Our brand sells desktop filament printers, and a contract maker builds their parts. We need a small, flat, round stepper motor with a pinion, to feed filament from the moving print head. Each gram on the head costs printing speed. The motor must drop into our extruder housing and plug into our control board. A failed motor is swapped whole and never repaired.

The motor feeds for hours with phase currents of 1 A peak. It holds at full current in both phases for up to a minute at a time. The enclosure is warm, and filament scraps fly about.

The housing face carries two M3 screws 43.85 mm apart and a 16 mm centring hole on the motor's axis. A plastic wheel (50 teeth, module 0.5, 20°, no profile shift) runs 15 mm from that axis, between 2.0 and 5.0 mm above the motor's mounting face. Our pinion has 10 teeth. The leads leave sideways, square to the line of the screws.

| Item | Target or limit |
|---|---|
| Type | Two phases, 1.8° a step |
| Holding torque, both phases at 1 A | 0.1 N m |
| Running, 24 V chopper driver | 0.07 N m, up to 1,000 rpm |
| Phase voltage at 1 A; total loss | 1.9 V; 3.8 W |
| Room behind mounting face, ears apart | 42 mm diameter, 20 mm long |
| Height above mounting face | 6.5 mm at most |
| Mass with leads | 95 g at most |
| Air; winding limit | 50 °C; 130 °C |
| Protection | IP20 |
| Leads | At least 0.9 m, to a four-way XH header, 2.5 mm pitch |
| Volume | 200,000 a year |
| Price to us | 7 US dollars at most |

---

**Torque inside 95 grams**

The wheel sets the load. At the pinion's 2.5 mm pitch radius, 0.1 N m is 40 N, or 40/cos 20° = 43 N along the line of action. It acts outside the front bearing, so that bearing sees more than 43 N.

A can-stack motor with claw poles would be cheapest, but its steps are usually 7.5° or coarser. I take a hybrid: two toothed rotor cores with an axially magnetised ring between them. Fifty teeth and two phases give 360/(4 × 50) = 1.8°. Eight stator poles carry six teeth each at the rotor's 7.2° pitch. Six teeth span 39° of the 45° available; a seventh would make 46.2°, so six is the most.

Along the axis, the bearings, washer, floor and gaps take 9.5 mm of the body. At the 20 mm limit the rotor could therefore be 10.5 mm long. Each millimetre adds about 5 g of stator and rotor, though, and 2.5 mm more would take an 85 g motor past 95 g. I stay at 8 mm: two cores of 3.5 mm and a 1 mm neodymium magnet. The body is 17.5 mm long.

The sheets are M400-50A electrical steel. Thinner 0.35 mm sheet would lose less at 1,000 rpm, where the iron sees 833 Hz, but it needs about 54 stampings a motor instead of 38. The price decides for 0.5 mm.

Only the middle 16 stator sheets have poles. Five plain rings behind and three in front run on round the coil ends. They carry flux too: half a pole is 1.7 × 8 = 13.6 mm², while the 1.5 mm yoke offers 12 mm² over 8 mm and 18 mm² over the full 12 mm. Four laser seams join the stack.

Each pole gets 42.5 turns of 0.28 mm copper. A coil takes 1.47 m of wire, 0.0172 × 1.47/0.0616 = 0.41 Ω. Four in series and 2 m of 26 AWG lead make 1.9 Ω.

**Keeping a 0.04 mm air gap**

The rotor is Ø19.92 in a Ø20.00 bore. The usual body has two machined end caps and long screws. There is room for screw lobes inside 42 mm, but each cap would centre on the stack through its own fit, and 0.02 mm of error there is half the gap. It also costs two castings and four screws.

Instead I encapsulate the wound stator in polyester moulding compound (entered as bakelite), transfer moulded, which also ties in the mounting flange. The bore of the compound is then finished in line with the stator teeth, and both bearing carriers are pressed into that one bore, 0.02 mm tight. Epoxy round their heads locks them, and the tight spigots keep it out of the air gap. Nobody will repair this motor, so a closed body loses nothing.

The flange is die-cast A380 aluminium with two tapped ears. The compound overlaps a ledge inside it by about 0.5 mm and fills two lobes that stop it turning.

The carriers are turned from 6061-T6, each with its seat and spigot cut in one chucking. The front bearing is a flanged F625ZZ, and its ground Ø16 outer ring stands 1.4 mm above the face as the pilot. A separate boss round a smaller bearing would add another diameter with its own run-out between shaft and wheel. The rear bearing is a 695ZZ that slides in its cover. A wave washer behind it preloads both with about 10 N. The rear seat is bored 0.018 mm over the ring, which costs 0.009 mm of the gap on one side at nominal sizes, and about 0.015 mm at 95 °C. Run-outs come on top and must still be added up.

**Shaft and pinion**

The pinion's middle is 4.6 mm beyond the middle of the front bearing, and the bearings are 13.3 mm apart. The front one carries 43 × 17.9/13.3 = 58 N, the rear one 15 N. Both are small loads against static ratings of over 300 N.

The shaft is 303 stainless. A magnetic steel shaft would short the magnet from core to core. A pinion with a 3.75 mm root circle leaves room for only a Ø2.5 stub. At its root, 43 N at 2 mm bends it by 55 MPa and the torque adds 32 MPa of shear, together 78 MPa, about a third of the steel's yield. Feeding reverses 39 MPa each turn; tripled for notch and press, that is half the fatigue limit of about 240 MPa.

The pinion is hobbed from 42CrMo4 with a yield of 900 MPa and pressed on, 0.004 to 0.018 mm tight. I estimate 0.18 N m of grip in the loosest pair, still to be tested. In the tightest, 205,000 × 0.018/2.5 = 1,480 MPa, so the softer stub yields, and the bore's skin may too. Narrower tolerances must avoid that before release, though they cost more.

**Sixteen wire ends**

Two glass-filled PBT bobbins insulate the poles from either end. A needle winds each coil through the slot openings and wraps its ends on two pins moulded into the rear bobbin. Splicing sixteen ends by hand is too slow for this price, so a ring-shaped board, 0.6 mm of FR4, joins them. The four leads are soldered under it, outside the ring of pins. A PBT guide shuts the mould round them, and the compound then grips them.

**Order of assembly**

1. Weld and paint the stack, push in both bobbins, wind, and solder the wraps.
2. Fit the board, leads and guide, test both phases, then mould with the flange in place.
3. Finish the bore and both shoulders, and press in the rear cover with its washer.
4. Bond the rotor cores and magnet, press them on the shaft and grind the teeth true to the journals.
5. Add the rear bearing, the front bearing in its carrier, and the pinion.
6. Lower the rotor in, press the carrier home, and run epoxy round both heads.
7. Magnetise last, so that the rotor does not snatch at the bore, then fit sleeves and plug.

**Against the brief**

The model that follows has neither the fan nor the guard called for below; both hold up its release, and so do the run-outs, the two press fits, the quotes and the tests still open.

- Step and phases: met, 1.8° and two.
- Holding torque: to be tested. I estimate 0.11 to 0.12 N m, a thin margin. This test and the next must be made hot, as the magnet is then about 8% weaker.
- Running: to be tested. Sine currents of 1 A peak give 1/√2 of the torque held with both phases at 1 A, by the estimate above 0.078 to 0.085 N m. At 1,000 rpm back-EMF is then up to 0.085 × 105 = 8.9 V, and an estimated 1.7 mH needs 8.9 V. With resistance that is √(10.8² + 8.9²) = 14 V of the 24 V. At the lower figure only 0.008 N m, or 0.8 W, is left for friction and iron losses, and with a hot magnet only 0.002 N m, so it may fall short. If a test at 1,000 rpm shows that, poles and cores must grow; each millimetre adds about 5 g, and about 0.1 V a phase, so a few turns must come off to keep to 1.9 V.
- Voltage and loss: met by calculation at 20 °C, as such ratings are usually given: 1.9 V and 2 × 1² × 1.9 = 3.8 W. At 130 °C both are about 1.4 times as high.
- Room: met. Ears and leads apart, the lead guide reaches furthest, 18.6 mm from the axis against 21; the length is 17.5 mm.
- Height: met, 5.5 mm against 6.5.
- Mounting and wheel: met. The M3 holes are 43.85 mm apart, the pilot is Ø16, and the teeth cover 1.5 to 5.5 mm, the wheel's 2.0 to 5.0. The pitch radii make 2.5 + 12.5 = 15 mm.
- Mass: met by calculation, 85 g against 95.
- Heat: missed in still air by this estimate, and to be tested on the moving head. With hot copper, feeding loses 1.9 × 1.4 = 2.7 W. Over 30 cm² at 10 W/m²K that is 90 K, so about 140 °C outside in 50 °C air, above the winding's 130 °C. In moving air, at 20 W/m²K, it is 45 K and 95 °C. There the front bearing's 0.015 mm press in its aluminium carrier is down to about 0.001 mm; in still air it would be gone. A ring 0.008 mm under size, as its class allows, is loose from about 57 °C, so the seat must be tighter. A minute's full hold adds about 5 K. Held for good, 3.8 × 1.4 = 5.3 W would overheat the winding, so the driver must cut its current to 0.7 A a phase when the minute is up: 2 × 0.7² × 1.9 × 1.4 = 2.6 W, no more than in feeding. A fan on the print head must keep air moving over the motor whenever it is powered, and a slotted guard must keep fingers off a body at 95 °C. The air flow has to be tested at 1,000 rpm, where iron losses add 17 K a watt, with the guard on, and must keep the body to 95 °C even at the end of a minute's full hold, as 5 K more would free even a full-size ring from the seat as drawn. Fan and guard add grams to the head. Only 2.5 mm of the room is left behind the motor, too little for a fan, so the size, place and fixing of both have to be worked out together with the extruder housing.
- Protection: met. The bearings are shielded, and the largest opening is the 8 mm hole in the rear cover, against 12.5 mm for IP20.
- Leads: met, 1 m to a four-way XH plug, leaving square to the screws' line.
- Volume: to be tested. Stamping, moulding and die casting suit it. The slow step is soldering sixteen wraps a motor from inside the bore; they lie within the bobbin's wall and cannot be dipped.
- Price: not costed; quotes must settle the 7 dollars before release. The screwless body, 0.5 mm sheet, catalogue bearings and junction board serve it.

design.py (build123d, millimetres) builds the pieces and their assembly, and ends with product, the parts list, where each made piece names the folder of its shop programs. Its other words: bodies: what moves as one, the first standing still; joins: how the copies of a body hold; joints: a tree, each at 0 in the pose drawn; flexible: thin and springy; cables: drawn only; order: each copy with the way it comes from, and how far; show: about six seconds of the product at work; in_place: wound, tied or threaded where it sits; yearly: how many are made in a year; spec: the ratings, loads, sizes and flows of such a product; drives: what moves each axis. Part 1 of 2:

FILE: design.py
"""Round pancake hybrid stepper motor, 36 mm: two phases, 1.8 deg, 1 A, 0.1 N m, with a 10-tooth pinion.

The wound stator and its flange are encapsulated in one shot of black moulding compound. Its bore is finished in
line with the stator teeth, and both bearing carriers are pressed into it. z runs along the shaft from the rear
face, x through the ears, and the leads leave toward +y.
"""
import math

from build123d import *


# Stator stack
STEEL, SHEET = "electrical steel M400-50A", 0.5
STACK_D = 35.6
REAR_H, REAR_D = 3.0, 35.0  # the rear end leaves the mould a land to shut on the stack
REAR_RINGS, POLE_SHEETS, FRONT_RINGS = 5, 16, 3  # yoke rings run on round the coil ends, which stand out a little beyond them
POLE_Z0 = REAR_H + REAR_RINGS * SHEET
POLE_L = POLE_SHEETS * SHEET
POLE_Z1 = POLE_Z0 + POLE_L
POLE_MID = POLE_Z0 + POLE_L / 2
STACK_Z1 = POLE_Z1 + FRONT_RINGS * SHEET
SEAMS, SEAM_ANGLE, SEAM_R, SEAM_DEPTH = 4, 45, 1.3, 0.15  # grooves for the laser seams
SEAM_BEAD_R, SEAM_BEAD_SINK = 0.6, 0.03  # the rib in each groove that is melted to the bead
INDEX_W, INDEX_DEPTH = 1.2, 0.15  # stacking groove, opposite the leads
BORE_D, YOKE_D = 20.0, 32.6
POLES, POLE_W, PUNCH_R = 8, 3.4, 0.3  # a pole carries the flux of magnet and coil together
SLOT_ANGLE = 180 / POLES
POLE_TEETH, POLE_TOOTH_PITCH, POLE_TOOTH_ANGLE = 6, 7.2, 3.0  # degrees; the rotor's pitch, so that all six pull at once
SHOE_ANGLE = ((POLE_TEETH - 1) * POLE_TOOTH_PITCH + POLE_TOOTH_ANGLE) / 2
SHOE_TIP_R, SHOE_BACK = 11.2, 11.4
TOOTH_DEPTH, TOOTH_ROOT = 0.5, 0.5  # depth and root width of the gaps, stator and rotor

# Flange: the round NEMA 14 mount, 2 x M3
FLANGE_D, FLANGE_T, FLANGE_EDGE, CAST_DRAFT = 36.4, 2.5, 0.15, 1.5
BODY_L = STACK_Z1 + FLANGE_T
HOLE_SPAN, HOLE_D, HOLE_PITCH, HOLE_SINK = 43.85, 3.0, 0.5, 3.3  # the ear leaves 0.8 d of thread: 2.7 kN, for a screw's 1 kN
EAR_R, EAR_ANGLE, EAR_BLEND = 3.4, 28, 5.0
FACE_D, LOBE_R = 34.0, 1.5
FLANGE_BORE = 32.8  # drops over the front bobbin; two pins in the mould centre it by its holes
KEY_W, KEYWAY_W, KEY_ANGLES = 1.5, 1.8, (SLOT_ANGLE, SLOT_ANGLE + 180)  # clock the flange on the front bobbin

# Bobbins and coils
PLAY, POLE_PLAY, WALL_PLAY = 0.05, 0.1, 0.15  # a side
LINER_T, LINER_GAP, MOULD_DRAFT = 0.8, 0.4, 0.5  # the gap lets both bobbins seat on a short stack
GUARD_R, CHEEK_X = 11.4, 12.0  # the wire comes in between the cheek and the winding
WALL_R1 = YOKE_D / 2 - WALL_PLAY
WALL_R0 = WALL_R1 - LINER_T
WIRE_D, WIRE_PITCH = 0.3, 0.31  # 0.28 copper under its enamel
LAYER_BENDS, COIL_BUILD = (30, 30, 28, 28, 27, 27), 1.9  # four bends a turn, fewer where the round wall comes in: 42.5 turns, 0.41 ohm
COIL_X0 = CHEEK_X + WIRE_D
CORE_W = POLE_W + 2 * (POLE_PLAY + LINER_T)
WALL_H = LINER_T + COIL_BUILD
COIL_Z0, COIL_Z1 = POLE_Z0 - WALL_H, POLE_Z1 + WALL_H
LEDGE_T = COIL_Z1 - STACK_Z1
FIRST_R = LINER_T + 0.18  # bends of the first layer
START_X, START_Y = CHEEK_X + WIRE_PITCH / 2, CORE_W / 2 - LINER_T + FIRST_R
END_X, END_Y = START_X + WIRE_PITCH, START_Y + (len(LAYER_BENDS) - 1) * WIRE_PITCH

# Terminal pins, two moulded into each cheek of the rear bobbin; the winder wraps the wire's start and end on them
PIN_D, PIN_L, PIN_DEEP, PIN_POINT = 0.5, 3.3, 1.0, 0.15
POST_D, POST_H = 1.5, 1.7
WRAPS, TIE_R, TIE_H = 2, PIN_D / 2 + WIRE_PITCH / 2, POST_H + 0.2
PIN_X, PIN_Y = 11.3, START_Y + TIE_R
PINS = ((PIN_X, PIN_Y), (PIN_X, -PIN_Y))  # start, end
PIN_Z = POLE_Z0 - POST_H + PIN_DEEP - PIN_L  # their points stand 0.5 out of the board
COIL_START = (PIN_X, START_Y, -POLE_L / 2 - TIE_H - WRAPS * WIRE_PITCH)

# Junction board
BOARD_T, BOARD_BORE, BOARD_HOLE = 0.6, 21.3, 0.8
BOARD_GAP = 0.2  # keeps the coils off its tracks
BOARD_Z1 = COIL_Z0 - BOARD_GAP
BOARD_Z = BOARD_Z1 - BOARD_T
PEG_W, PEG_L, PEG_POINT = 1.4, 1.5, 0.2  # the pegs take the board before the pins do
PEG_ANGLES = (SLOT_ANGLE, 180 + SLOT_ANGLE, -3 * SLOT_ANGLE)
NOTCH_R, NOTCH_X = 0.5, WALL_R0 - 0.25
PAD_Y, PAD_L = 14.1, 1.8  # lead pads; they lie outside the ring of pins, so no lead crosses a joint

# Leads: 26 AWG, with an insulation that bears the 150 C of the mould, and their guide
LEAD_D = 1.1
LEAD_X = {"red": -4.2, "blue": -2.2, "black": 2.2, "orange": 4.2}
LEAD_Z = BOARD_Z - LEAD_D / 2 - PLAY
LEAD_HOLE = LEAD_D + 2 * PLAY
GUIDE_W, GUIDE_R = 16.0, 18.6

# Rotor
AIR_GAP = 0.04
ROTOR_D = BORE_D - 2 * AIR_GAP
ROTOR_TEETH, ROTOR_TOOTH_W, CORE_SHEETS = 50, 0.52, 7
STEP = 90 / ROTOR_TEETH
CORE_BORE = 6.5
# Two jig pins run through both cores and the magnet's bore. Their holes lie one step off a tooth: a core turned over is half a tooth off.
JIG_HOLE, JIG_CIRCLE = 1.1, 8.8
LOCKS, LOCK_D, LOCK_H, LOCK_ANGLE = 4, 1.1, 0.25, 45  # half-sheared pegs on the same circle lock the sheets, and the last ones centre the magnet
MAGNET_D, MAGNET_BORE, MAGNET_T = 19.0, 10.0, 1.0
CORE_L = CORE_SHEETS * SHEET

# Bearings: bore, outside, width, inner ring's outside, outer ring's inside, ball
SHAFT_D = 5.0
FRONT_BEARING = (SHAFT_D, 16.0, 5.0, 7.6, 13.4, 3.2)  # F625ZZ, C3 play as both rings are pressed; its outer ring is the motor's pilot
BEARING_FLANGE_D, BEARING_FLANGE_T = 18.0, 1.0  # it carries the preload into the carrier
REAR_BEARING = (SHAFT_D, 13.0, 4.0, 7.0, 11.2, 2.4)  # 695ZZ
RING_EDGE, SHIELD_T, SHIELD_SINK, SHIELD_GAP = 0.25, 0.2, 0.4, 0.25
BEAD_W, BEAD_H, SLITS, SLIT_ANGLE = 0.5, 0.3, 7, 18
PILOT_H = 1.4
FRONT_BEARING_Z = BODY_L + PILOT_H - FRONT_BEARING[2]

# Shaft and pinion
COLLAR_D, COLLAR_T = 7.6, 0.4
ROTOR_Z1 = FRONT_BEARING_Z - COLLAR_T
ROTOR_Z0 = ROTOR_Z1 - 2 * CORE_L - MAGNET_T
SHOULDER_Z = ROTOR_Z0 - 0.4  # the rear bearing stops on the shaft, clear of the thickest pack of sheets
REAR_BEARING_Z = SHOULDER_Z - REAR_BEARING[2]
JOURNAL_D, CORE_SEAT_D = SHAFT_D + 0.005, CORE_BORE + 0.01  # k5 for the bearings; a light press for the cores, which pass clear over the journal
PINION_BORE, SHAFT_EDGE = 2.5, 0.2  # reamed H7
STUB_D = PINION_BORE + 0.016  # ground s5, +-0.002: every pinion is tight, by 0.004 to 0.018
MODULE, PINION_TEETH, PRESSURE_ANGLE, BACKLASH = 0.5, 10, 20, 0.04
PINION_L, HEIGHT, PINION_ANGLE = 4.0, 23.0, 11
PINION_Z = HEIGHT - PINION_L

# Front carrier and rear cover: pressed into the bore, then locked by epoxy round their heads, from outside
HEAD_D, GLUE_PLAY, EDGE, SMALL_EDGE = 22.0, 0.1, 0.3, 0.15
SPIGOT_D = BORE_D + 0.02  # tight, so it centres the bearing and keeps the epoxy from the air gap; 0.1 % of strain, 12 MPa in the compound
HEAD_T, CARRIER_SINK, RIM_D, RIM_STEP = 0.8, 0.3, 20.3, 0.15
CARRIER_Z0, CARRIER_Z1 = FRONT_BEARING_Z, BODY_L - CARRIER_SINK
HEAD_SEAT_D, HEAD_SEAT_Z = HEAD_D + 2 * GLUE_PLAY, CARRIER_Z1 - HEAD_T
RECESS_D = BEARING_FLANGE_D + 0.2
FRONT_SEAT_D, REAR_SEAT_D = FRONT_BEARING[1] - 0.015, REAR_BEARING[1] + 0.018  # pressed, and still tight when 60 K warmer; sliding, also once the spigot's press has closed it
COVER_H, COVER_FLOOR, COVER_HOLE = 4.8, 0.5, 8.0
# Only machined lengths and the two bearings set the washer's room, 0.6 +-0.25; no stack of sheets does.
WAVE_D, WAVE_BORE, WAVE_T, WAVE_FREE, WAVES = 12.6, 10.4, 0.15, 1.1, 3
MOUTH, REAR_EDGE = 0.35, 0.3  # of the encapsulation

# Plug: JST XHP-4 housing and SXH contacts, for a B4B-XH header
XH_PITCH, XH_W, XH_T, XH_H = 2.5, 10.7, 4.1, 7.5
XH_COLLAR, XH_RIB = (12.3, 5.7, 0.9), 0.8
CONTACT_W, CONTACT_T, CONTACT_L, XH_FLOOR, XH_PIN, LANCE = 1.8, 2.3, 6.0, 0.7, 0.9, 0.4
PLUG_WAYS = ("blue", "red", "orange", "black")
PLUG_AT, PLUG_HEADING, PLUG_TILT = (56.5, 29), 70, 55
SLEEVE_L, SLEEVE_T = 8.0, 0.25

# Lay of the leads, 1 m each, folded into a hank and wrapped round it as delivered.
HANK = Pos(48, 3.5) * Rot(Z=-10)  # the far end of the wrap
WRAP_R, WRAP_Z, WRAP_Y, WRAP_PITCH, WRAP_TURNS = 5.6, 6.2, 1.0, 4.5, 3.5
PASS_X, PASS_Y, PASS_Z, PASS_SAG = 2.2, (-3, -23), (7.4, 6.2, 5.0), 0.5  # six passes inside the wrap, in three layers
LEAD_OUT = {  # from the motor to the hank
    "blue": [(-0.5, 23, 1.1), (3.5, 26.1, 0.7), (9.5, 29.8, 0.6), (16.7, 31.3, 1), (24.9, 29.9, 3), (32.5, 24.5, 5.3), (40.4, 14.9, 5.2)],
    "red": [(-2.5, 23.5, 2.2), (2.5, 27.5, 3.5), (9, 31, 4.5), (17.5, 31.5, 5.5), (26, 28, 6.2), (33, 21.5, 6.5), (40.2, 13.5, 6.7)],
    "orange": [(5, 22.5, 1.6), (7.3, 25.6, 1.8), (11.7, 29.8, 2), (18.5, 32.2, 2.7), (26.7, 31.8, 4.2), (34.8, 26.9, 5.8), (42.3, 19, 6.2)],
    "black": [(3, 22.5, 1.6), (5.3, 25.8, 2), (9.2, 29.5, 2.6), (17, 32.4, 4), (25.8, 31.8, 5.5), (34.6, 26.5, 7), (42, 17.5, 7.7)],
}
LEAD_IN = {  # from the hank to the plug
    "blue": [(49.4, 23.4, 9.2), (52.2, 25.2, 7.9)], "red": [(48.7, 24.3, 9.7), (52.7, 27.4, 8.1)],
    "orange": [(48.1, 25, 10.2), (52.9, 29.5, 8.4)], "black": [(47.4, 25.7, 10.8), (53.2, 31.7, 8.9)],
}
SLEEVES = [  # in the hank: middle, heading, across
    ((-8.7, -63.5, 4.6), (0.81, 0.23, -0.54), (0.23, -0.97, -0.06)),
    ((5.6, 33.3, 9), (-0.43, 0.61, -0.66), (0.81, 0.59, 0.02)),
    ((-7.1, 2.8, 9.1), (0.86, -0.22, 0.46), (-0.15, -0.97, -0.19)),
    ((1.8, -22.5, 12.4), (0.24, -0.06, -0.97), (0.11, -0.99, 0.09)),
]
RUNS = [  # in the hank: the middle of the four leads, the step from one to the next, and leads that stray
    [((-3.4, 4.6, 6.3), (1.3, 0.3, 0.5))],
    [((-6, -31.3, 7.8), (0.2, -0.1, 1.2)), ((-9, -39.4, 7.3), (-1.2, 0.5, 0.3)), ((-15.1, -50.8, 12.1), (-1.2, 0.3, -0.2)), ((-17.3, -60, 13.1), (-0.7, -0.2, -0.1))],
    [((0.1, -55.9, 1.2), (0.6, -0.5, 0)), ((1.1, -48.3, 4.3), (0.8, -0.1, 0)), ((-0.1, -39.7, 6.5), (1, 0.1, 0)), ((-1.3, -31.1, 6.4), (1.2, -0.2, 0))],
    [((3.2, 8, 7.8), (0.9, -0.2, 0)), ((4.7, 16.8, 12.7), (0.8, 0, 0))],
    [((-1.3, 36.7, 1.9), (-0.4, 0.7, 0)), ((-6.9, 26.5, 2.7), (-0.7, 0.2, 0.5)), ((-7.7, 15.8, 5.1), (-1.4, -0.2, 0)), ((-5.2, 6.3, 4.2), (-1, -0.2, -0.1))],
    [((-6.8, -32.9, 4.7), (-1, 0.5, 0)), ((-12.3, -43.8, 5.3), (-1, 0.2, -0.1)), ((-14.1, -54.8, 5.3), (-0.9, -0.1, 0)),
     ((-9.5, -59.2, 3.1), (-0.2, -1.2, -0.1), {"black": (1.1, -0.2, 1.7), "orange": (4.8, -3.6, -2.4)}),
     ((-2.9, -56, 2), (0.7, -0.5, -0.1), {"black": (2.9, -1.1, 1.3), "orange": (10, -4, 0)}),
     ((-0.5, -47.8, 2.6), (1.1, -0.2, -0.1), {"black": (2.9, 0.7, 1.4), "orange": (9.4, -0.8, -0.5)}),
     ((-0.6, -37.3, 3.7), (1.3, -0.2, -0.2), {"black": (2.2, 0.8, 1.6), "orange": (4.2, 0.6, -0.4)})],
    [((-1.1, 6.2, 4.8), (0.7, 0.3, 0.1)), ((-3, 13.6, 5.9), (0.5, -0.2, 0.5)), ((-0.6, 19.8, 10.3), (-0.1, -0.3, 0.5)), ((0, 26.5, 12.9), (-0.6, 0, 0.4)),
     ((-1.4, 33.7, 11.6), (-0.6, -0.4, 0)), ((-4.8, 35.3, 7.7), (0.4, -0.8, 0.2), {"blue": (-1.8, 0.8, -0.1)}),
     ((-8, 30.5, 1.7), (1.3, -0.5, -0.3), {"blue": (-1.6, 0.4, 0.3)}), ((-9.6, 20.2, 0.9), (1.1, 0.2, 0.2)), ((-8, 9.3, 2.1), (1.1, 0.2, -0.2)),
     ((-4.4, 3, 3.2), (0.8, 0.3, -0.2))],
    [((-7.2, -30.6, 3.5), (0.8, -0.5, -0.1)), ((-13.3, -40.2, 2.7), (1.2, -0.7, 0)), ((-18.2, -50.1, 4.2), (0.5, -0.1, 0)), ((-16.3, -57.3, 2.2), (0.6, 0.5, 0.2)),
     ((-9.8, -57.9, 1.3), (-0.4, 0.6, 0.2)), ((-4.6, -48.7, 1.2), (-0.5, 0.3, -0.1)), ((-2.8, -36, 2.6), (-0.9, 0.2, 0))],
    [((4.8, 7.8, 2.6), (-0.8, 0.2, 0)), ((10.2, 19.9, 1.2), (-0.4, 0.3, 0)), ((11.8, 32.1, 1), (-0.7, 0.1, 0)), ((7.2, 35.5, 1), (-0.1, -0.7, 0)),
     ((0.2, 32.3, 1.5), (0.4, -0.5, -0.1)), ((-4.2, 23.1, 2.2), (0.5, -0.2, 0.5)), ((-7.4, 18.2, 1.9), (-0.3, 0, 0.8)), ((-13.4, 6, 4.9), (-0.4, -0.2, 0))],
    [((-5.7, -16.8, 3.8), (0, -1, 0)), ((-7.8, -17.2, 8), (0, -1.1, 0)), ((-6.6, -20, 19), (0, -1, 0)), ((-2, -21.5, 19.5), (0, -0.7, 0))],
    [((-2, -21.2, 0.6), (-0.1, -1.1, 0)), ((-7.1, -20.2, 3.5), (0.1, -1.1, 0)), ((-8.1, -22.4, 9.8), (0.1, -0.7, -0.1)), ((-5.2, -27, 14.1), (-0.1, -0.7, 0)),
     ((-1.6, -30.8, 14.3), (-0.1, -0.6, 0)), ((3, -31.8, 3.6), (0.1, -0.5, -0.1)), ((1, -30.3, 1.5), (-0.1, -0.8, 0.1)), ((-4.5, -26, 1.2), (-0.3, -0.7, 0.5)),
     ((-6.6, -18.6, 1.1), (-0.6, -0.5, 0.5)), ((-6.1, -10, 2), (-0.5, 0, 0.4)), ((-6.7, -2.4, 3.3), (-0.4, -0.1, 0.5)), ((-7.3, 3.3, 5.7), (-0.4, 0, 0.3)),
     ((-7.7, 9.3, 9.3), (-0.8, 0.1, 0.2)), ((-5.5, 16.6, 10.4), (-0.9, 0.2, 0.3))],
]

LOW = (Align.CENTER, Align.CENTER, Align.MIN)
REAR_BOBBIN = Pos(Z=POLE_Z0) * Rot(X=180)


def polar(r, angle):
    return r * math.cos(math.radians(angle)), r * math.sin(math.radians(angle))


def mirrored(points):
    """A closed outline from its half above the x axis."""
    return [(x, -y) for x, y in reversed(points) if y] + list(points)


def profile(points):
    """Half of a round piece's section, as (radius, z)."""
    with BuildSketch(Plane.XZ) as section:
        Polygon(*points, align=None)
    return section.sketch


def at_radius(vertices, r):
    return [v for v in vertices if abs(math.hypot(v.X, v.Y) - r) < 0.01]


# Stator

def nest_outline():
    """The stack's round and its index groove, by which jigs and mould hold it."""
    with BuildSketch() as outline:
        Circle(STACK_D / 2)
        with Locations((0, -STACK_D / 2)):
            Trapezoid(INDEX_W + 2 * INDEX_DEPTH, 2 * INDEX_DEPTH, 60, mode=Mode.SUBTRACT)
    return outline.sketch


def stack_outline():
    with BuildSketch() as outline:
        add(nest_outline())
        with PolarLocations(STACK_D / 2 + SEAM_R - SEAM_DEPTH, SEAMS, SEAM_ANGLE):
            Circle(SEAM_R, mode=Mode.SUBTRACT)
        with PolarLocations(STACK_D / 2 - SEAM_BEAD_SINK - SEAM_BEAD_R, SEAMS, SEAM_ANGLE):
            Circle(SEAM_BEAD_R)
    return outline.sketch


def pole_outline(grow=0.0):
    """One pole along +x, from inside the bore out into the yoke."""
    tip_x, tip_y = polar(SHOE_TIP_R + grow, SHOE_ANGLE)
    return mirrored([(STACK_D / 2 - 1, POLE_W / 2 + grow), (SHOE_BACK + grow, POLE_W / 2 + grow), (tip_x, tip_y), polar(BORE_D / 4, SHOE_ANGLE)])


def tooth_gap(r, width, way):
    """A gap between two teeth whose tips lie at radius r; way is 1 in the stator and -1 in the rotor."""
    flare = (width - TOOTH_ROOT) / 2
    return mirrored([(r + way * TOOTH_DEPTH, TOOTH_ROOT / 2), (r - way * TOOTH_DEPTH, width / 2 + flare)])[::way]


def winding_slots():
    with BuildSketch() as slots:
        Circle(YOKE_D / 2)
        with PolarLocations(0, POLES):
            Polygon(*pole_outline(), align=None, mode=Mode.SUBTRACT)
        corners = at_radius(slots.vertices(), YOKE_D / 2) + at_radius(slots.vertices(), math.hypot(SHOE_BACK, POLE_W / 2))
        fillet(corners + at_radius(slots.vertices(), SHOE_TIP_R), PUNCH_R)
    return slots.sketch


def toothed_bore(d=BORE_D):
    gap = BORE_D / 2 * math.radians(POLE_TOOTH_PITCH - POLE_TOOTH_ANGLE)
    span = (POLE_TEETH - 2) * POLE_TOOTH_PITCH
    with BuildSketch() as bore:
        Circle(d / 2)
        with PolarLocations(0, POLES), PolarLocations(0, POLE_TEETH - 1, -span / 2, span, endpoint=True):
            Polygon(*tooth_gap(BORE_D / 2, gap, 1), align=None)
    return bore.sketch


def make_pole_lamination():
    with BuildPart() as lamination:
        extrude(stack_outline(), SHEET)
        extrude(winding_slots(), SHEET, mode=Mode.SUBTRACT)
        extrude(toothed_bore(), SHEET, mode=Mode.SUBTRACT)
    return lamination.part


def make_yoke_lamination():
    with BuildPart() as lamination:
        extrude(stack_outline(), SHEET)
        Hole(YOKE_D / 2)
    return lamination.part


def guard_outline(lean=0.0):
    """The cheek behind a pole shoe; its ends leave the slot's opening free for the winding needle."""
    tip_x, tip_y = polar(SHOE_TIP_R + POLE_PLAY, SHOE_ANGLE)
    slope = math.tan(math.radians(SLOT_ANGLE))
    return mirrored([(x, tip_y - 1.1 * lean + (x - tip_x) * slope) for x in (CHEEK_X - lean, BORE_D / 4)])


def liner_section(depth):
    """The liner of the first slot, so far below the end of the poles."""
    lean = depth * math.tan(math.radians(MOULD_DRAFT))
    with BuildSketch(Plane.XY.offset(-depth)) as liners:
        Circle(WALL_R1 - lean)
        Circle(WALL_R0 + lean, mode=Mode.SUBTRACT)
        with PolarLocations(0, POLES):
            Polygon(*guard_outline(lean), align=None)
        with PolarLocations((CHEEK_X + WALL_R0) / 2, POLES):
            Rectangle(WALL_R0 - CHEEK_X + LINER_T, CORE_W - 2 * lean)
        with PolarLocations(0, POLES):
            Polygon(*pole_outline(POLE_PLAY + lean), align=None, mode=Mode.SUBTRACT)
        Circle(SHOE_TIP_R + POLE_PLAY + WALL_PLAY + lean, mode=Mode.SUBTRACT)
        neck = math.hypot(SHOE_BACK + POLE_PLAY + lean, POLE_W / 2 + POLE_PLAY + lean)
        fillet(at_radius(liners.vertices(), WALL_R1 - lean) + at_radius(liners.vertices(), neck), PUNCH_R)
    return liners.sketch.faces().sort_by_distance((*polar(WALL_R0, SLOT_ANGLE), -depth))[0]


def wall_pieces(angles, width, z, inner=WALL_R0, outer=WALL_R1):
    """Short lengths of a ring: keys, pegs and their notches."""
    with BuildSketch(Plane.XY.offset(z)) as pieces:
        with Locations(*[Rot(Z=a) for a in angles]):
            Rectangle(STACK_D / 2, width, align=(Align.MIN, Align.CENTER))
        Circle(outer, mode=Mode.INTERSECT)
        Circle(inner, mode=Mode.SUBTRACT)
    return pieces.sketch


def bobbin(wall_h, cheek_h):
    """z = 0 lies on the end of the poles; the slot liners end just short of the middle of the stack."""
    with BuildPart() as liner:
        loft([liner_section(0), liner_section((POLE_L - LINER_GAP) / 2)], ruled=True)
    with BuildPart() as saddle:
        with BuildSketch(Plane.YZ.offset(CHEEK_X)):
            RectangleRounded(CORE_W, 3 * LINER_T, LINER_T, align=(Align.CENTER, Align.MAX))
        extrude(amount=WALL_R0 - CHEEK_X + LINER_T / 2)
        split(bisect_by=Plane.XY.offset(-LINER_T))
    with BuildPart() as body:
        with BuildSketch():  # outer wall, and a stop for the winding on each pole
            Circle(WALL_R1)
            Circle(WALL_R0, mode=Mode.SUBTRACT)
            with PolarLocations(COIL_X0, POLES):
                Rectangle(COIL_X0 - BORE_D / 2, POLE_W, align=(Align.MAX, Align.CENTER))
            Circle(GUARD_R, mode=Mode.SUBTRACT)
        extrude(amount=wall_h)
        with BuildSketch():  # cheeks
            with PolarLocations(0, POLES):
                Polygon(*guard_outline(), align=None)
            Circle(GUARD_R, mode=Mode.SUBTRACT)
        extrude(amount=cheek_h)
        extrude(wall_pieces(KEY_ANGLES, KEYWAY_W, 0, WALL_R0 - EDGE, WALL_R1 + EDGE), wall_h, mode=Mode.SUBTRACT)
        with Locations((0, 0, LINER_T)), PolarLocations(0, POLES):
            add(saddle.part)
        with PolarLocations(0, POLES):
            add(liner.part)
    return body.part


def make_front_bobbin():
    return bobbin(WALL_H, WALL_H)


def board_pegs():
    """As they stand on the rear bobbin, which is fitted turned over."""
    with BuildPart() as pegs:
        extrude(wall_pieces([-a for a in PEG_ANGLES], PEG_W, WALL_H + BOARD_GAP), PEG_L)
        chamfer(pegs.edges().group_by(Axis.Z)[-1], PEG_POINT)
    return pegs.part


def make_rear_bobbin():
    """Its cheeks carry a post for each pin, and are lower, to leave room under the board for the wraps."""
    with BuildPart() as rear:
        add(bobbin(WALL_H + BOARD_GAP, POST_H))
        add(board_pegs())
        with PolarLocations(0, POLES), Locations(*PINS):
            Cylinder(POST_D / 2, POST_H, align=LOW)
        with Locations((0, 0, POST_H - PIN_DEEP)), PolarLocations(0, POLES), Locations(*PINS):
            add(make_terminal_pin(), mode=Mode.SUBTRACT)
    return rear.part


def make_terminal_pin():
    with BuildPart() as pin:
        Cylinder(PIN_D / 2, PIN_L, align=LOW)
        chamfer(pin.edges().filter_by(GeomType.CIRCLE), PIN_POINT)
    return pin.part


def coil_moves():
    """The wire from pin to pin, as (straight length, turn about it, bend, radius, pitch). It runs to and fro on the pole, a layer each way."""
    rise = POLE_L + TIE_H - TIE_R
    moves = [(0, 0, 360 * WRAPS, TIE_R, WIRE_PITCH), (START_X - PIN_X - TIE_R, 90, 90, TIE_R, 0), (rise, 90, 90, FIRST_R, 4 * WIRE_PITCH)]
    corners = [(layer, bend) for layer, bends in enumerate(LAYER_BENDS) for bend in range(bends)]
    for k, (layer, bend) in enumerate(corners[1:], 1):
        straight, radius = (POLE_L, CORE_W - 2 * LINER_T)[k % 2], FIRST_R + layer * WIRE_PITCH
        if bend == 0:  # it rises onto the layer below
            moves.append((straight + WIRE_PITCH, 0, 90, radius - WIRE_PITCH, 0))
        else:
            moves.append((straight, 0, 90, radius, WIRE_PITCH * (-1) ** layer))
    to_pin = math.hypot(END_X - PIN_X, END_Y - PIN_Y)
    aim = math.degrees(math.atan2(END_X - PIN_X, END_Y - PIN_Y) - math.asin(TIE_R / to_pin))
    return moves + [(rise, -aim, 90, TIE_R, 0), (math.sqrt(to_pin ** 2 - TIE_R ** 2) - TIE_R, -90, 360 * WRAPS, TIE_R, -WIRE_PITCH)]


def make_coil():
    """Round the pole on +x, z = 0 in the middle of the stack."""
    def section(place):
        return Wire.make_circle(WIRE_D / 2, place)

    def turned(way, about, angle):
        return way.rotate(Axis((0, 0, 0), about), angle)

    place, inward = Plane(COIL_START, x_dir=(0, 0, 1), z_dir=(1, 0, 0)), Vector(0, 1, 0)
    skin = [Face(section(place))]
    for straight, turn, bend, radius, pitch in coil_moves():
        if straight:
            skin.append(Face.extrude(section(place).edge(), place.z_dir * straight))
        place, inward = place.offset(straight), turned(inward, place.z_dir, turn)
        axis = place.z_dir.cross(inward)
        for _ in range(bend // 90):
            centre = place.origin + inward * radius
            steps = [Plane(centre - turned(inward, axis, a) * radius + axis * pitch * a / 360, turned(place.x_dir, axis, a), turned(place.z_dir, axis, a))
                     for a in range(0, 91, 15)]
            skin += Shell.make_loft([section(step) for step in steps]).faces()
            place, inward = steps[-1], -place.z_dir
    with BuildPart() as coil:
        add(Solid(Shell([*skin, Face(section(place))])))
    return coil.part


def board_outline():
    with BuildSketch() as outline:
        Circle(YOKE_D / 2)
        Circle(BOARD_BORE / 2, mode=Mode.SUBTRACT)
        with Locations(*[Rot(Z=a) * Pos(NOTCH_X, 0) for a in PEG_ANGLES]):
            RectangleRounded(3 * PEG_W, PEG_W + 2 * POLE_PLAY, NOTCH_R, align=(Align.MIN, Align.CENTER), mode=Mode.SUBTRACT)
    return outline.sketch


def make_junction_board():
    with BuildPart() as board:
        extrude(board_outline(), BOARD_T)
        with PolarLocations(0, POLES), Locations(*PINS):
            Hole(BOARD_HOLE / 2)
    return board.part


def guide_outline():
    with BuildSketch() as outline:
        Rectangle(GUIDE_W, GUIDE_R + 1, align=(Align.CENTER, Align.MIN))
        Circle(GUIDE_R, mode=Mode.INTERSECT)
        Circle(YOKE_D / 2, mode=Mode.SUBTRACT)
    return outline.sketch


def make_lead_guide():
    """Shuts the mould round the four leads."""
    with BuildPart() as guide:
        extrude(guide_outline(), REAR_H)
        with BuildSketch(Plane.XZ):
            with Locations(*[(x, LEAD_Z) for x in LEAD_X.values()]):
                Circle(LEAD_HOLE / 2)
        extrude(amount=-GUIDE_R, mode=Mode.SUBTRACT)
    return guide.part


def flange_outline(z, inset=0.0):
    r, ear = FLANGE_D / 2 - inset, EAR_R - inset
    tip_x, tip_y = polar(ear, 90 - EAR_ANGLE)
    tip_x += HOLE_SPAN / 2
    with BuildSketch(Plane.XY.offset(z)) as outline:
        Circle(r)
        with PolarLocations(0, 2):
            Polygon(*mirrored([(tip_x, tip_y), (r / 2, tip_y + (tip_x - r / 2) * math.tan(math.radians(EAR_ANGLE)))]), align=None)
        with PolarLocations(HOLE_SPAN / 2, 2):
            Circle(ear)
        fillet([v for v in at_radius(outline.vertices(), r) if abs(v.Y) > 1], EAR_BLEND + inset)
    return outline.sketch


def face_pocket():
    """The room in the flange that the compound fills; its two lobes keep the flange from turning."""
    deep = BODY_L - COIL_Z1
    lean = deep * math.tan(math.radians(2 * CAST_DRAFT))
    with BuildPart() as pocket:
        Cone(FACE_D / 2 - lean, FACE_D / 2, deep, align=LOW)
        with Locations((FACE_D / 2, 0), (-FACE_D / 2, 0)):
            Cone(LOBE_R - lean, LOBE_R, deep, align=LOW)
    return pocket.part


def flange_casting():
    """z = 0 lies on the stack. The die parts at the mounting face."""
    with BuildPart() as casting:
        extrude(flange_outline(FLANGE_T), -FLANGE_T, taper=CAST_DRAFT)
        Hole(FLANGE_BORE / 2)
        chamfer(casting.faces().sort_by(Axis.Z)[0].inner_wires()[0].edges(), EDGE)
        extrude(wall_pieces(KEY_ANGLES, KEY_W, 0, outer=FLANGE_BORE / 2 + 2 * EDGE), LEDGE_T)
        with Locations((0, 0, LEDGE_T)):
            add(face_pocket(), mode=Mode.SUBTRACT)
    return casting.part


def make_flange():
    with BuildPart() as flange:
        add(flange_casting())
        chamfer(flange.faces().sort_by(Axis.Z)[-1].outer_wire().edges(), FLANGE_EDGE)
        with Locations((0, 0, FLANGE_T)), PolarLocations(HOLE_SPAN / 2, 2):
            CounterSinkHole(HOLE_D / 2, HOLE_SINK / 2, counter_sink_angle=90)
    return flange.part


def slot_filling():
    """What is left of the slots."""
    with BuildSketch(Plane.XY.offset(BOARD_Z1)) as filling:
        Circle(WALL_R0)
        with PolarLocations(0, POLES):
            Polygon(*guard_outline(), align=None, mode=Mode.SUBTRACT)
            Polygon(*pole_outline(), align=None, mode=Mode.SUBTRACT)
        with PolarLocations(CHEEK_X, POLES):
            Rectangle(WALL_R1 - CHEEK_X, CORE_W + 2 * COIL_BUILD, align=(Align.MIN, Align.CENTER), mode=Mode.SUBTRACT)
        Circle(BORE_D / 2 - 1, mode=Mode.SUBTRACT)
        fillet(at_radius(filling.vertices(), WALL_R0), PUNCH_R)
    return filling.sketch


def head_seats(stock=0.0):
    """Recesses for the heads of the rear cover and the front carrier, each with a mouth for the epoxy and a lead-in to the bore."""
    seat, mouth, floor, shoulder = HEAD_SEAT_D / 2, BORE_D / 2 + EDGE + stock, HEAD_T - stock, HEAD_SEAT_Z + stock
    rear = profile([(0, 0), (seat + EDGE, 0), (seat, EDGE), (seat, floor), (mouth, floor), (mouth - 1, floor + 1), (0, floor + 1)])
    front = profile([(0, shoulder - 1), (mouth - 1, shoulder - 1), (mouth, shoulder), (seat, shoulder),
                     (seat, BODY_L - MOUTH), (seat + MOUTH, BODY_L), (0, BODY_L)])
    return rear, front


def encapsulation(bore, stock=0.0):
    """Front face and rear end, tied through the eight slots; the sleeves carry the stator's bore on to both ends."""
    with BuildPart() as resin:
        with BuildSketch(Plane.XZ) as rear_end:
            Polygon((0, 0), (REAR_D / 2, 0), (REAR_D / 2, REAR_H), (YOKE_D / 2, REAR_H), (YOKE_D / 2, BOARD_Z), (BOARD_BORE / 2, BOARD_Z),
                    (BOARD_BORE / 2, BOARD_Z1), (GUARD_R, BOARD_Z1), (GUARD_R, POLE_Z0), (0, POLE_Z0), align=None)
            fillet(rear_end.vertices().sort_by_distance((REAR_D / 2, 0, 0))[0], REAR_EDGE)
        revolve(axis=Axis.Z)
        with Locations((0, 0, POLE_Z1)):
            Cylinder(GUARD_R, WALL_H, align=LOW)
        with Locations((0, 0, COIL_Z1)):
            add(face_pocket())
        extrude(slot_filling(), COIL_Z1 - BOARD_Z1)
        Hole(bore / 2)
        # it fills the bobbins' keyways out to the yoke
        extrude(wall_pieces(KEY_ANGLES, KEYWAY_W, POLE_Z1, WALL_R0 - EDGE, YOKE_D / 2), STACK_Z1 - POLE_Z1)
        extrude(wall_pieces([-a for a in KEY_ANGLES], KEYWAY_W, BOARD_Z1, WALL_R0 - EDGE, YOKE_D / 2), POLE_Z0 - BOARD_Z1)
        for seat in head_seats(stock):
            revolve(seat, Axis.Z, mode=Mode.SUBTRACT)
        # the posts, the pins, the pegs, the lead guide and the leads are moulded in
        with Locations((0, 0, BOARD_Z1)), PolarLocations(0, POLES), Locations(*PINS):
            Cylinder(POST_D / 2, POLE_Z0 - BOARD_Z1, align=LOW, mode=Mode.SUBTRACT)
        with Locations((0, 0, PIN_Z)), PolarLocations(0, POLES), Locations(*PINS):
            add(make_terminal_pin(), mode=Mode.SUBTRACT)
        with Locations(REAR_BOBBIN):
            add(board_pegs(), mode=Mode.SUBTRACT)
        extrude(guide_outline(), REAR_H, mode=Mode.SUBTRACT)
        with BuildSketch(Plane.XZ.offset(PAD_L / 2 - PAD_Y)):
            with Locations(*[(x, LEAD_Z) for x in LEAD_X.values()]):
                Circle(LEAD_HOLE / 2)
                Rectangle(LEAD_HOLE, BOARD_Z - LEAD_Z, align=(Align.CENTER, Align.MIN))
        extrude(amount=PAD_Y - GUIDE_R, mode=Mode.SUBTRACT)
    return resin.part


def make_encapsulation():
    return encapsulation(BORE_D)


def make_front_carrier():
    """z = 0 is its inner end; the bearing is pressed in from there until its flange stops."""
    top, r, seat, head = CARRIER_Z1 - CARRIER_Z0, SPIGOT_D / 2, FRONT_SEAT_D / 2, HEAD_D / 2
    rim, small, stop = top - RIM_STEP, SMALL_EDGE, BEARING_FLANGE_T
    with BuildPart() as carrier:
        revolve(profile([(RECESS_D / 2, 0), (r - EDGE, 0), (r, EDGE), (r, top - HEAD_T), (head, top - HEAD_T),
                         (head, rim - small), (head - small, rim), (RIM_D / 2 + RIM_STEP, rim), (RIM_D / 2, top),
                         (seat + small, top), (seat, top - small), (seat, stop + EDGE), (seat + EDGE, stop), (RECESS_D / 2, stop)]), Axis.Z)
    return carrier.part


def make_rear_cover():
    """The 695 bearing slides in its bore, with the wave washer on the floor behind it."""
    r, seat, head, small = SPIGOT_D / 2, REAR_SEAT_D / 2, HEAD_D / 2, SMALL_EDGE
    with BuildPart() as cover:
        revolve(profile([(COVER_HOLE / 2, 0), (head - small, 0), (head, small), (head, HEAD_T), (r, HEAD_T), (r, COVER_H - EDGE), (r - EDGE, COVER_H),
                         (seat + EDGE, COVER_H), (seat, COVER_H - EDGE), (seat, COVER_FLOOR), (COVER_HOLE / 2, COVER_FLOOR)]), Axis.Z)
    return cover.part


def make_wave_washer():
    """Drawn at its free height, about z = 0; it is pressed to 0.6 and preloads both bearings with 10 N."""
    with BuildLine() as rims:
        for d in (WAVE_BORE, WAVE_D):
            Spline(*[(*polar(d / 2, a), (WAVE_FREE - WAVE_T) / 2 * math.cos(math.radians(WAVES * a)) - WAVE_T / 2) for a in range(0, 360, 15)], periodic=True)
    with BuildPart() as washer:
        add(Solid.extrude(Face.make_surface_from_curves(*rims.edges()), (0, 0, WAVE_T)))
    return washer.part


# Rotor

def rotor_outline(d=ROTOR_D):
    gap = math.pi * ROTOR_D / ROTOR_TEETH - ROTOR_TOOTH_W
    with BuildSketch() as outline:
        Circle(d / 2)
        with PolarLocations(0, ROTOR_TEETH, 3 * STEP):
            Polygon(*tooth_gap(ROTOR_D / 2, gap, -1), align=None, mode=Mode.SUBTRACT)
    return outline.sketch


def make_rotor_lamination():
    with BuildPart() as lamination:
        extrude(rotor_outline(), SHEET)
        Hole(CORE_BORE / 2)
        with PolarLocations(JIG_CIRCLE / 2, 2):
            Hole(JIG_HOLE / 2)
        with PolarLocations(JIG_CIRCLE / 2, LOCKS, LOCK_ANGLE):
            Cylinder(LOCK_D / 2, SHEET + LOCK_H, align=LOW)
            Cylinder(LOCK_D / 2, LOCK_H, align=LOW, mode=Mode.SUBTRACT)
    return lamination.part


def ring(outside, bore, thickness):
    with BuildPart() as washer:
        Cylinder(outside / 2, thickness, align=LOW)
        Hole(bore / 2)
    return washer.part


def make_magnet():
    return ring(MAGNET_D, MAGNET_BORE, MAGNET_T)


SHAFT_STEPS = [(JOURNAL_D, REAR_BEARING_Z, SHOULDER_Z), (CORE_SEAT_D, SHOULDER_Z, ROTOR_Z1), (COLLAR_D, ROTOR_Z1, FRONT_BEARING_Z),
               (JOURNAL_D, FRONT_BEARING_Z, PINION_Z), (STUB_D, PINION_Z, HEIGHT)]  # diameter, from, to


def make_shaft():
    """z as in the motor. The collar is the stop for the cores and the front bearing, the cores' seat for the rear one."""
    with BuildPart() as shaft:
        for d, z0, z1 in SHAFT_STEPS:
            with Locations((0, 0, z0)):
                Cylinder(d / 2, z1 - z0, align=LOW)
        rims = shaft.edges().filter_by(GeomType.CIRCLE).group_by(Axis.Z)
        chamfer([rims[0][0], rims[-2].sort_by(SortBy.RADIUS)[-1], rims[-1][0]], SHAFT_EDGE)
        chamfer([e for e in shaft.edges().filter_by(GeomType.CIRCLE).filter_by_position(Axis.Z, SHOULDER_Z - PLAY, SHOULDER_Z + PLAY) if e.radius > CORE_BORE / 2], SMALL_EDGE)
    return shaft.part


def pinion_outline():
    """Involute teeth without shift, with round roots."""
    pitch_r, alpha = MODULE * PINION_TEETH / 2, math.radians(PRESSURE_ANGLE)
    base_r, tip_r, root_r = pitch_r * math.cos(alpha), pitch_r + MODULE, pitch_r - 1.25 * MODULE

    def flank(r):
        roll = math.acos(min(base_r / r, 1))
        return polar(r, math.degrees((math.pi * MODULE / 2 - BACKLASH) / (2 * pitch_r) + math.tan(alpha) - alpha - math.tan(roll) + roll))

    curve = [flank(base_r + (tip_r - base_r) * (k / 5) ** 2) for k in range(6)]
    with BuildSketch() as tooth:
        with BuildLine():
            Line((0, 0), curve[0])
            Spline(*curve)
            mirror(about=Plane.XZ)
            ThreePointArc(curve[-1], (tip_r, 0), (curve[-1][0], -curve[-1][1]))
        make_face()
    with BuildSketch() as outline:
        Circle(root_r)
        with PolarLocations(0, PINION_TEETH):
            add(tooth.sketch)
        fillet([v for v in at_radius(outline.vertices(), root_r) if abs(v.Y) > 0.01], 0.4 * MODULE)
    return outline.sketch


def make_pinion():
    with BuildPart() as pinion:
        extrude(pinion_outline(), PINION_L)
        Hole(PINION_BORE / 2)
        chamfer(pinion.faces().sort_by(Axis.Z)[0].inner_wires()[0].edges(), SHAFT_EDGE)
    return pinion.part


def inner_ring(bore, outside, width, land, race, ball):
    with BuildPart() as inner:
        add(ring(land, bore, width))
        chamfer(inner.edges().filter_by(GeomType.CIRCLE).group_by(SortBy.RADIUS)[0], RING_EDGE)
        with Locations((0, 0, width / 2)):
            Torus((land + race) / 4, ball / 2 + 0.01, mode=Mode.SUBTRACT)
    return inner.part


def outer_ring(bore, outside, width, land, race, ball, slits=0):
    bead_r = race / 2 - RING_EDGE / 2
    with BuildPart() as outer:
        add(ring(outside, race, width))
        chamfer(outer.edges().filter_by(GeomType.CIRCLE).group_by(SortBy.RADIUS)[-1], RING_EDGE)
        with Locations((0, 0, SHIELD_SINK), (0, 0, width - SHIELD_SINK - SHIELD_T)):
            add(ring(race, land + 2 * SHIELD_GAP, SHIELD_T))
        with BuildSketch(Plane.XY.offset(SHIELD_SINK - BEAD_H), Plane.XY.offset(width - SHIELD_SINK)):
            Circle(bead_r)
            Circle(bead_r - BEAD_W, mode=Mode.SUBTRACT)
            if slits:
                with PolarLocations(bead_r, slits, SLIT_ANGLE):
                    Rectangle(4 * BEAD_W, BEAD_W / 2, mode=Mode.SUBTRACT)
        extrude(amount=BEAD_H)
        with Locations((0, 0, width / 2)):
            Torus((land + race) / 4, ball / 2)
    return outer.part


def make_front_inner_ring():
    return inner_ring(*FRONT_BEARING)


def make_front_outer_ring():
    with BuildPart() as outer:
        add(outer_ring(*FRONT_BEARING, SLITS))
        add(ring(BEARING_FLANGE_D, FRONT_BEARING[1] - 4 * RING_EDGE, BEARING_FLANGE_T))
    return outer.part


def make_rear_inner_ring():
    return inner_ring(*REAR_BEARING)


def make_rear_outer_ring():
    return outer_ring(*REAR_BEARING)


# Harness

def way_x(colour):
    return (PLUG_WAYS.index(colour) - 1.5) * XH_PITCH


def make_plug():
    """z = 0 is the wire face, and the mating face lies below it."""
    wide, thick, high = XH_COLLAR
    ways = [(way_x(colour), 0) for colour in PLUG_WAYS]
    top = (Align.CENTER, Align.CENTER, Align.MAX)
    with BuildPart() as plug:
        Box(XH_W, XH_T, XH_H, align=top)
        chamfer(plug.edges().group_by(Axis.Z)[0], EDGE)
        with Locations((0, (thick - XH_T) / 2 - XH_RIB / 2)):
            Box(wide, thick, high, align=top)
        with Locations(ways[0], ways[-1]), Locations((0, (XH_T + XH_RIB) / 2)):  # polarising ribs
            Box(XH_RIB, XH_RIB, XH_H - 2 * XH_RIB, align=top)
        with Locations(*ways):
            Box(CONTACT_W + 2 * PLAY, CONTACT_T + 2 * PLAY, XH_H - XH_FLOOR, align=top, mode=Mode.SUBTRACT)
            Box(XH_PIN, XH_PIN, XH_H, align=top, mode=Mode.SUBTRACT)
            with Locations((0, -XH_T / 2, -XH_H / 2)):  # windows for the lances
                Box(XH_PIN + 2 * PLAY, XH_T / 2, XH_H / 3, align=top, mode=Mode.SUBTRACT)
    return plug.part


def make_contact():
    """z = 0 is its nose: a socket for the header's pin, a lance, and the crimp barrel."""
    lance_z = XH_H / 2 - XH_FLOOR - PLAY
    with BuildPart() as contact:
        Box(CONTACT_W, CONTACT_T, CONTACT_L / 2, align=LOW)
        Cylinder(LEAD_D / 2 + SLEEVE_T, CONTACT_L, align=LOW)
        with BuildSketch(Plane.YZ):
            Polygon((-CONTACT_T / 2, lance_z), (-CONTACT_T / 2 - LANCE, lance_z), (-CONTACT_T / 2, lance_z - 4 * LANCE), align=None)
        extrude(amount=XH_PIN / 2, both=True)
        Box(XH_PIN, XH_PIN, CONTACT_L / 2 - EDGE, align=LOW, mode=Mode.SUBTRACT)
        with Locations((0, 0, CONTACT_L)):
            Hole(LEAD_D / 2 + 0.01, CONTACT_L / 3)
    return contact.part


def in_bunch(k, step):
    """Lead k of four, as (steps along, mm across): side by side, or staggered where the step is less than a lead."""
    return k - 1.5, (-1) ** k * math.sqrt(max(LEAD_D ** 2 - step ** 2, 0)) / 2


def make_sleeve():
    """Heat-shrink tube, as shrunk on the four leads."""
    first, second, third, fourth = [(along * LEAD_D / 2, across) for along, across in (in_bunch(k, LEAD_D / 2) for k in range(4))]
    with BuildPart() as sleeve:
        for wall, mode in ((SLEEVE_T, Mode.ADD), (0, Mode.SUBTRACT)):
            with BuildSketch():
                Polygon(first, second, fourth, third, align=None)
                offset(amount=LEAD_D / 2 + PLAY + wall)
            extrude(amount=SLEEVE_L / 2, both=True, mode=mode)
    return sleeve.part


def sleeve_plane(middle, heading, across):
    heading = Vector(heading).normalized()
    return Plane(middle, x_dir=Vector(across) - heading * heading.dot(Vector(across)), z_dir=heading)


def headings(points):
    """The direction of a smooth line at each of its points."""
    pulls = [(b - a) / (b - a).length ** 2 for a, b in zip(points, points[1:])]
    return [(a + b).normalized() for a, b in zip([pulls[0], *pulls], [*pulls, pulls[-1]])]


def hank():
    """The way of the four leads through the hank, as (middle, step, heading if it is held, strays)."""
    def run(n):
        return [(Vector(row[0]), Vector(row[1]), None, row[2] if row[2:] else {}) for row in RUNS[n]]

    def sleeve(n):
        plane = sleeve_plane(*SLEEVES[n])
        return [(plane.origin + plane.z_dir * end * SLEEVE_L / 2, plane.x_dir * LEAD_D / 2, plane.z_dir, {}) for end in (-1, 1)]

    def straight(side, layer, order):
        ends = [Vector(side * PASS_X, y, PASS_Z[layer] - sag) for y, sag in zip(PASS_Y, (0, PASS_SAG))]
        return [(end, Vector(order * LEAD_D, 0), Vector(0, side), {}) for end in ends[::-side]]

    wrap = [(Vector(polar(WRAP_R, a)[1], WRAP_Y - WRAP_PITCH * a / 360, WRAP_Z + polar(WRAP_R, a)[0]), Vector(0, -LEAD_D), None, {})
            for a in range(0, int(WRAP_TURNS * 360) + 1, 45)]
    return (run(0) + straight(-1, 0, 1) + run(1) + sleeve(0) + run(2) + straight(1, 0, 1) + run(3) + sleeve(1)
            + run(4) + straight(-1, 1, -1) + run(5) + straight(1, 1, 1)
            + run(6) + straight(-1, 2, 1) + run(7) + straight(1, 2, -1)
            + run(8) + sleeve(2) + wrap + run(9) + sleeve(3) + run(10))


PLUG_Z = XH_H * math.cos(math.radians(PLUG_TILT)) + (XH_T / 2) * math.sin(math.radians(PLUG_TILT))
PLUG = Pos(*PLUG_AT, PLUG_Z) * Rot(Z=PLUG_HEADING) * Rot(X=-PLUG_TILT)


def lead(colour):
    """From its pad under the board, through the guide and the hank, into its contact."""
    k, rows, place, plug = PLUG_WAYS.index(colour), hank(), Plane(HANK), Plane(PLUG)
    stops = [(Vector(LEAD_X[colour], y, LEAD_Z), Vector(0, 1)) for y in (PAD_Y, GUIDE_R)] + [(Vector(p), None) for p in LEAD_OUT[colour]]
    for (middle, step, held, strays), free in zip(rows, headings([row[0] for row in rows])):
        along, across = in_bunch(k, step.length)
        point = middle + step * along + (free if held is None else held).cross(step).normalized() * across + Vector(strays.get(colour, (0, 0, 0)))
        stops.append((place.from_local_coords(point), None if held is None else place.from_local_coords(held) - place.origin))
    stops += [(Vector(p), None) for p in LEAD_IN[colour]]
    stops += [(plug.from_local_coords((way_x(colour), 0, z)), -plug.z_dir) for z in (0, XH_FLOOR - XH_H + 0.7 * CONTACT_L)]
    through = [["stator", tuple(p), tuple(free if held is None else held)] for (p, held), free in zip(stops, headings([p for p, _ in stops]))]
    return {"d": LEAD_D, "finish": LEAD_FINISH[colour], "through": through}


def sheets(z, count):
    return [Pos(Z=z + SHEET * k) for k in range(count)]

if __name__ == "__main__":
    yoke_lamination, pole_lamination, rotor_lamination = make_yoke_lamination(), make_pole_lamination(), make_rotor_lamination()
    coil, pin, contact, sleeve = make_coil(), make_terminal_pin(), make_contact(), make_sleeve()
    turned_over = Pos(Z=SHEET) * Rot(X=180)
    assembly = Compound(children=[
        *[place * yoke_lamination for place in sheets(REAR_H, REAR_RINGS) + sheets(POLE_Z1, FRONT_RINGS)],  # Yoke lamination
        *[place * pole_lamination for place in sheets(POLE_Z0, POLE_SHEETS)],  # Pole lamination
        Pos(Z=POLE_Z1) * make_front_bobbin(),  # Front bobbin-1
        REAR_BOBBIN * make_rear_bobbin(),  # Rear bobbin-1
        *[Rot(Z=360 / POLES * k) * Pos(x, y, PIN_Z) * pin for k in range(POLES) for x, y in PINS],  # Terminal pin
        *[Pos(Z=POLE_MID) * Rot(Z=360 / POLES * k) * coil for k in range(POLES)],  # Coil
        Pos(Z=BOARD_Z) * make_junction_board(),  # Junction board-1
        Pos() * make_lead_guide(),  # Lead guide-1
        Pos(Z=STACK_Z1) * make_flange(),  # Flange-1
        Pos() * make_encapsulation(),  # Encapsulation-1
        Pos() * make_rear_cover(),  # Rear cover-1
        Pos(Z=(COVER_FLOOR + REAR_BEARING_Z) / 2) * make_wave_washer(),  # Wave washer-1
        Pos(Z=REAR_BEARING_Z) * make_rear_outer_ring(),  # Rear outer ring-1
        Pos(Z=REAR_BEARING_Z) * make_rear_inner_ring(),  # Rear inner ring-1
        Pos() * make_shaft(),  # Shaft-1
        *[place * rotor_lamination for place in sheets(ROTOR_Z0, CORE_SHEETS)],  # Rotor lamination
        Pos(Z=ROTOR_Z0 + CORE_L) * make_magnet(),  # Magnet-1
        *[place * turned_over * rotor_lamination for place in sheets(ROTOR_Z1 - CORE_L, CORE_SHEETS)],  # Rotor lamination
        Pos(Z=CARRIER_Z0) * make_front_carrier(),  # Front carrier-1
        Pos(Z=FRONT_BEARING_Z) * make_front_outer_ring(),  # Front outer ring-1
        Pos(Z=FRONT_BEARING_Z) * make_front_inner_ring(),  # Front inner ring-1
        Pos(Z=PINION_Z) * Rot(Z=PINION_ANGLE) * make_pinion(),  # Pinion-1
        *[HANK * sleeve_plane(*row).location * sleeve for row in SLEEVES],  # Sleeve
        PLUG * make_plug(),  # Plug-1
        *[PLUG * Pos(way_x(colour), 0, XH_FLOOR - XH_H) * contact for colour in PLUG_WAYS],  # Contact
    ])


def copies(piece, count):
    return [f"{piece}-{k + 1}" for k in range(count)]


def one_by_one(names, way, travel):
    return [{"put": [name], "from": way, "travel": travel} for name in names]


UP, DOWN = [0, 0, 1], [0, 0, -1]
RINGS = copies("Yoke lamination", REAR_RINGS + FRONT_RINGS)
STACK = RINGS[:REAR_RINGS] + copies("Pole lamination", POLE_SHEETS) + RINGS[REAR_RINGS:]
COILS, CORES = copies("Coil", POLES), copies("Rotor lamination", 2 * CORE_SHEETS)
ROTOR_PACK = CORES[:CORE_SHEETS] + ["Magnet-1"] + CORES[CORE_SHEETS:]
TERMINALS, CONTACTS = copies("Terminal pin", len(PINS) * POLES), copies("Contact", len(PLUG_WAYS))
LEAD_FINISH = {"blue": "#4f7fd6 plastic", "red": "#d0202a plastic", "orange": "#e8662e plastic", "black": "black plastic"}

product = {
    "name": "Round pancake hybrid stepper motor, 36 mm, with 10-tooth pinion",
    "yearly": 200000,
    "pieces": {
        "Yoke lamination": {"folder": "yoke_lamination", "material": STEEL, "finish": "#30323a paint", "inside": "steel"},
        "Pole lamination": {"folder": "pole_lamination", "material": STEEL, "finish": "#30323a paint", "inside": "steel"},
        "Front bobbin": {"folder": "front_bobbin", "material": "PBT-GF30", "finish": "#efe9d8 plastic"},
        "Rear bobbin": {"folder": "rear_bobbin", "material": "PBT-GF30", "finish": "#efe9d8 plastic"},
        "Coil": {"folder": "coil", "material": "copper", "finish": "copper", "flexible": True},
        "Junction board": {"folder": "junction_board", "material": "FR4", "finish": "green"},
        "Lead guide": {"folder": "lead_guide", "material": "PBT-GF30", "finish": "#2c2d32 plastic"},
        "Flange": {"folder": "flange", "material": "aluminium A380", "finish": "aluminium"},
        "Encapsulation": {"folder": "encapsulation", "material": "bakelite", "finish": "#3c3e45 plastic"},
        "Front carrier": {"folder": "front_carrier", "material": "aluminium 6061-T6", "finish": "aluminium"},
        "Rear cover": {"folder": "rear_cover", "material": "aluminium 6061-T6", "finish": "aluminium"},
        "Shaft": {"folder": "shaft", "material": "stainless steel 303", "finish": "stainless steel"},
        "Rotor lamination": {"folder": "rotor_lamination", "material": STEEL, "finish": "steel"},
        "Pinion": {"folder": "pinion", "material": "alloy steel 42CrMo4", "finish": "steel"},
        "Magnet": {"bought": "ring magnet NdFeB N40SH 19 x 10 x 1, axial, 150 C", "material": "steel", "finish": "nickel", "grams": 1.5},
        "Terminal pin": {"bought": "tinned terminal pin 0.5 x 3.3", "material": "phosphor bronze", "finish": "tin", "grams": 0.006},
        "Front outer ring": {"bought": "flanged shielded ball bearing F625ZZ C3 5 x 16 x 5", "material": "bearing steel 100Cr6", "finish": "polished steel", "grams": 4.1},
        "Front inner ring": {"bought": "flanged shielded ball bearing F625ZZ C3 5 x 16 x 5", "material": "bearing steel 100Cr6", "finish": "polished steel", "grams": 1.0},
        "Rear outer ring": {"bought": "shielded ball bearing 695ZZ 5 x 13 x 4", "material": "bearing steel 100Cr6", "finish": "polished steel", "grams": 1.7},
        "Rear inner ring": {"bought": "shielded ball bearing 695ZZ 5 x 13 x 4", "material": "bearing steel 100Cr6", "finish": "polished steel", "grams": 0.6},
        "Wave washer": {"bought": "wave washer for 13 mm bearings, 12.6 x 10.4 x 0.15, 1.1 high", "material": "spring steel", "finish": "blackened steel",
                        "flexible": True, "grams": 0.05},
        "Sleeve": {"bought": "heat-shrink tube 4 mm, 2:1, 8 long", "material": "rubber", "finish": "#26272b plastic", "grams": 0.03},
        "Plug": {"bought": "connector JST XHP-4, 4-pin plug housing, 250 V 3 A", "material": "PA6", "finish": "white plastic", "grams": 0.3},
        "Contact": {"bought": "crimp terminal JST SXH-001T-P0.6, 3 A", "material": "phosphor bronze", "finish": "tin", "grams": 0.06},
    },
    "bodies": {"stator": STACK, "rotor": ["Shaft-1", *ROTOR_PACK, "Front inner ring-1", "Rear inner ring-1", "Pinion-1"]},
    "joins": [
        *[[a, b, "weld"] for a, b in zip(STACK, STACK[1:])],  # four laser seams in the grooves
        *[["Rear bobbin-1", pin, "overmould"] for pin in TERMINALS],
        *[[COILS[k // len(PINS)], pin, "solder"] for k, pin in enumerate(TERMINALS)],  # each wrap by a robot iron from the bore, before the board goes on
        *[[pin, "Junction board-1", "solder"] for pin in TERMINALS],
        *[["Encapsulation-1", inside, "overmould"] for inside in ("Flange-1", "Lead guide-1", "Junction board-1", "Front bobbin-1", "Rear bobbin-1", *STACK, *TERMINALS, *COILS)],
        *[[end, "Encapsulation-1", how] for end in ("Front carrier-1", "Rear cover-1") for how in ("press", "glue")],  # the spigot; the head
        ["Front outer ring-1", "Front carrier-1", "press"],
        *[[pressed, "Shaft-1", "press"] for pressed in (*CORES, "Front inner ring-1", "Rear inner ring-1", "Pinion-1")],
        *[[a, b, "glue"] for a, b in zip(ROTOR_PACK, ROTOR_PACK[1:])],  # bonding varnish between the sheets, epoxy on the magnet
        *[[contact, "Plug-1", "snap"] for contact in CONTACTS],
    ],
    "joints": [{"name": "rotor", "type": "hinge", "on": "stator", "moves": "rotor", "at": [0, 0, POLE_MID], "axis": UP}],
    # peak: holding, both phases at 1 A, 42.5 ampere-turns on each pole; rated and speed are estimates for a 24 V driver
    "drives": [{"joint": "rotor", "by": ["Pole lamination-8", "Rotor lamination-1"], "rated": 0.07, "peak": 0.1, "speed": 6000, "brake": False}],
    # Supply: two H-bridges of the printer's chopper driver, 12 to 24 V, each held to 1 A, reach the motor through the XH plug (3 A a way).
    # Phase A, blue and red (26 AWG, 2 A): coils 3, 1, 7 and 5 in series, every second one reversed by the board's tracks; 1.9 ohm with the leads.
    # Phase B, orange and black: coils 2, 8, 6 and 4 likewise. There is no brake, encoder, sensor or stop button.
    # Each lead is soldered to its pad, gripped by the encapsulation, and crimped in its contact.
    "cables": [lead(colour) for colour in PLUG_WAYS],
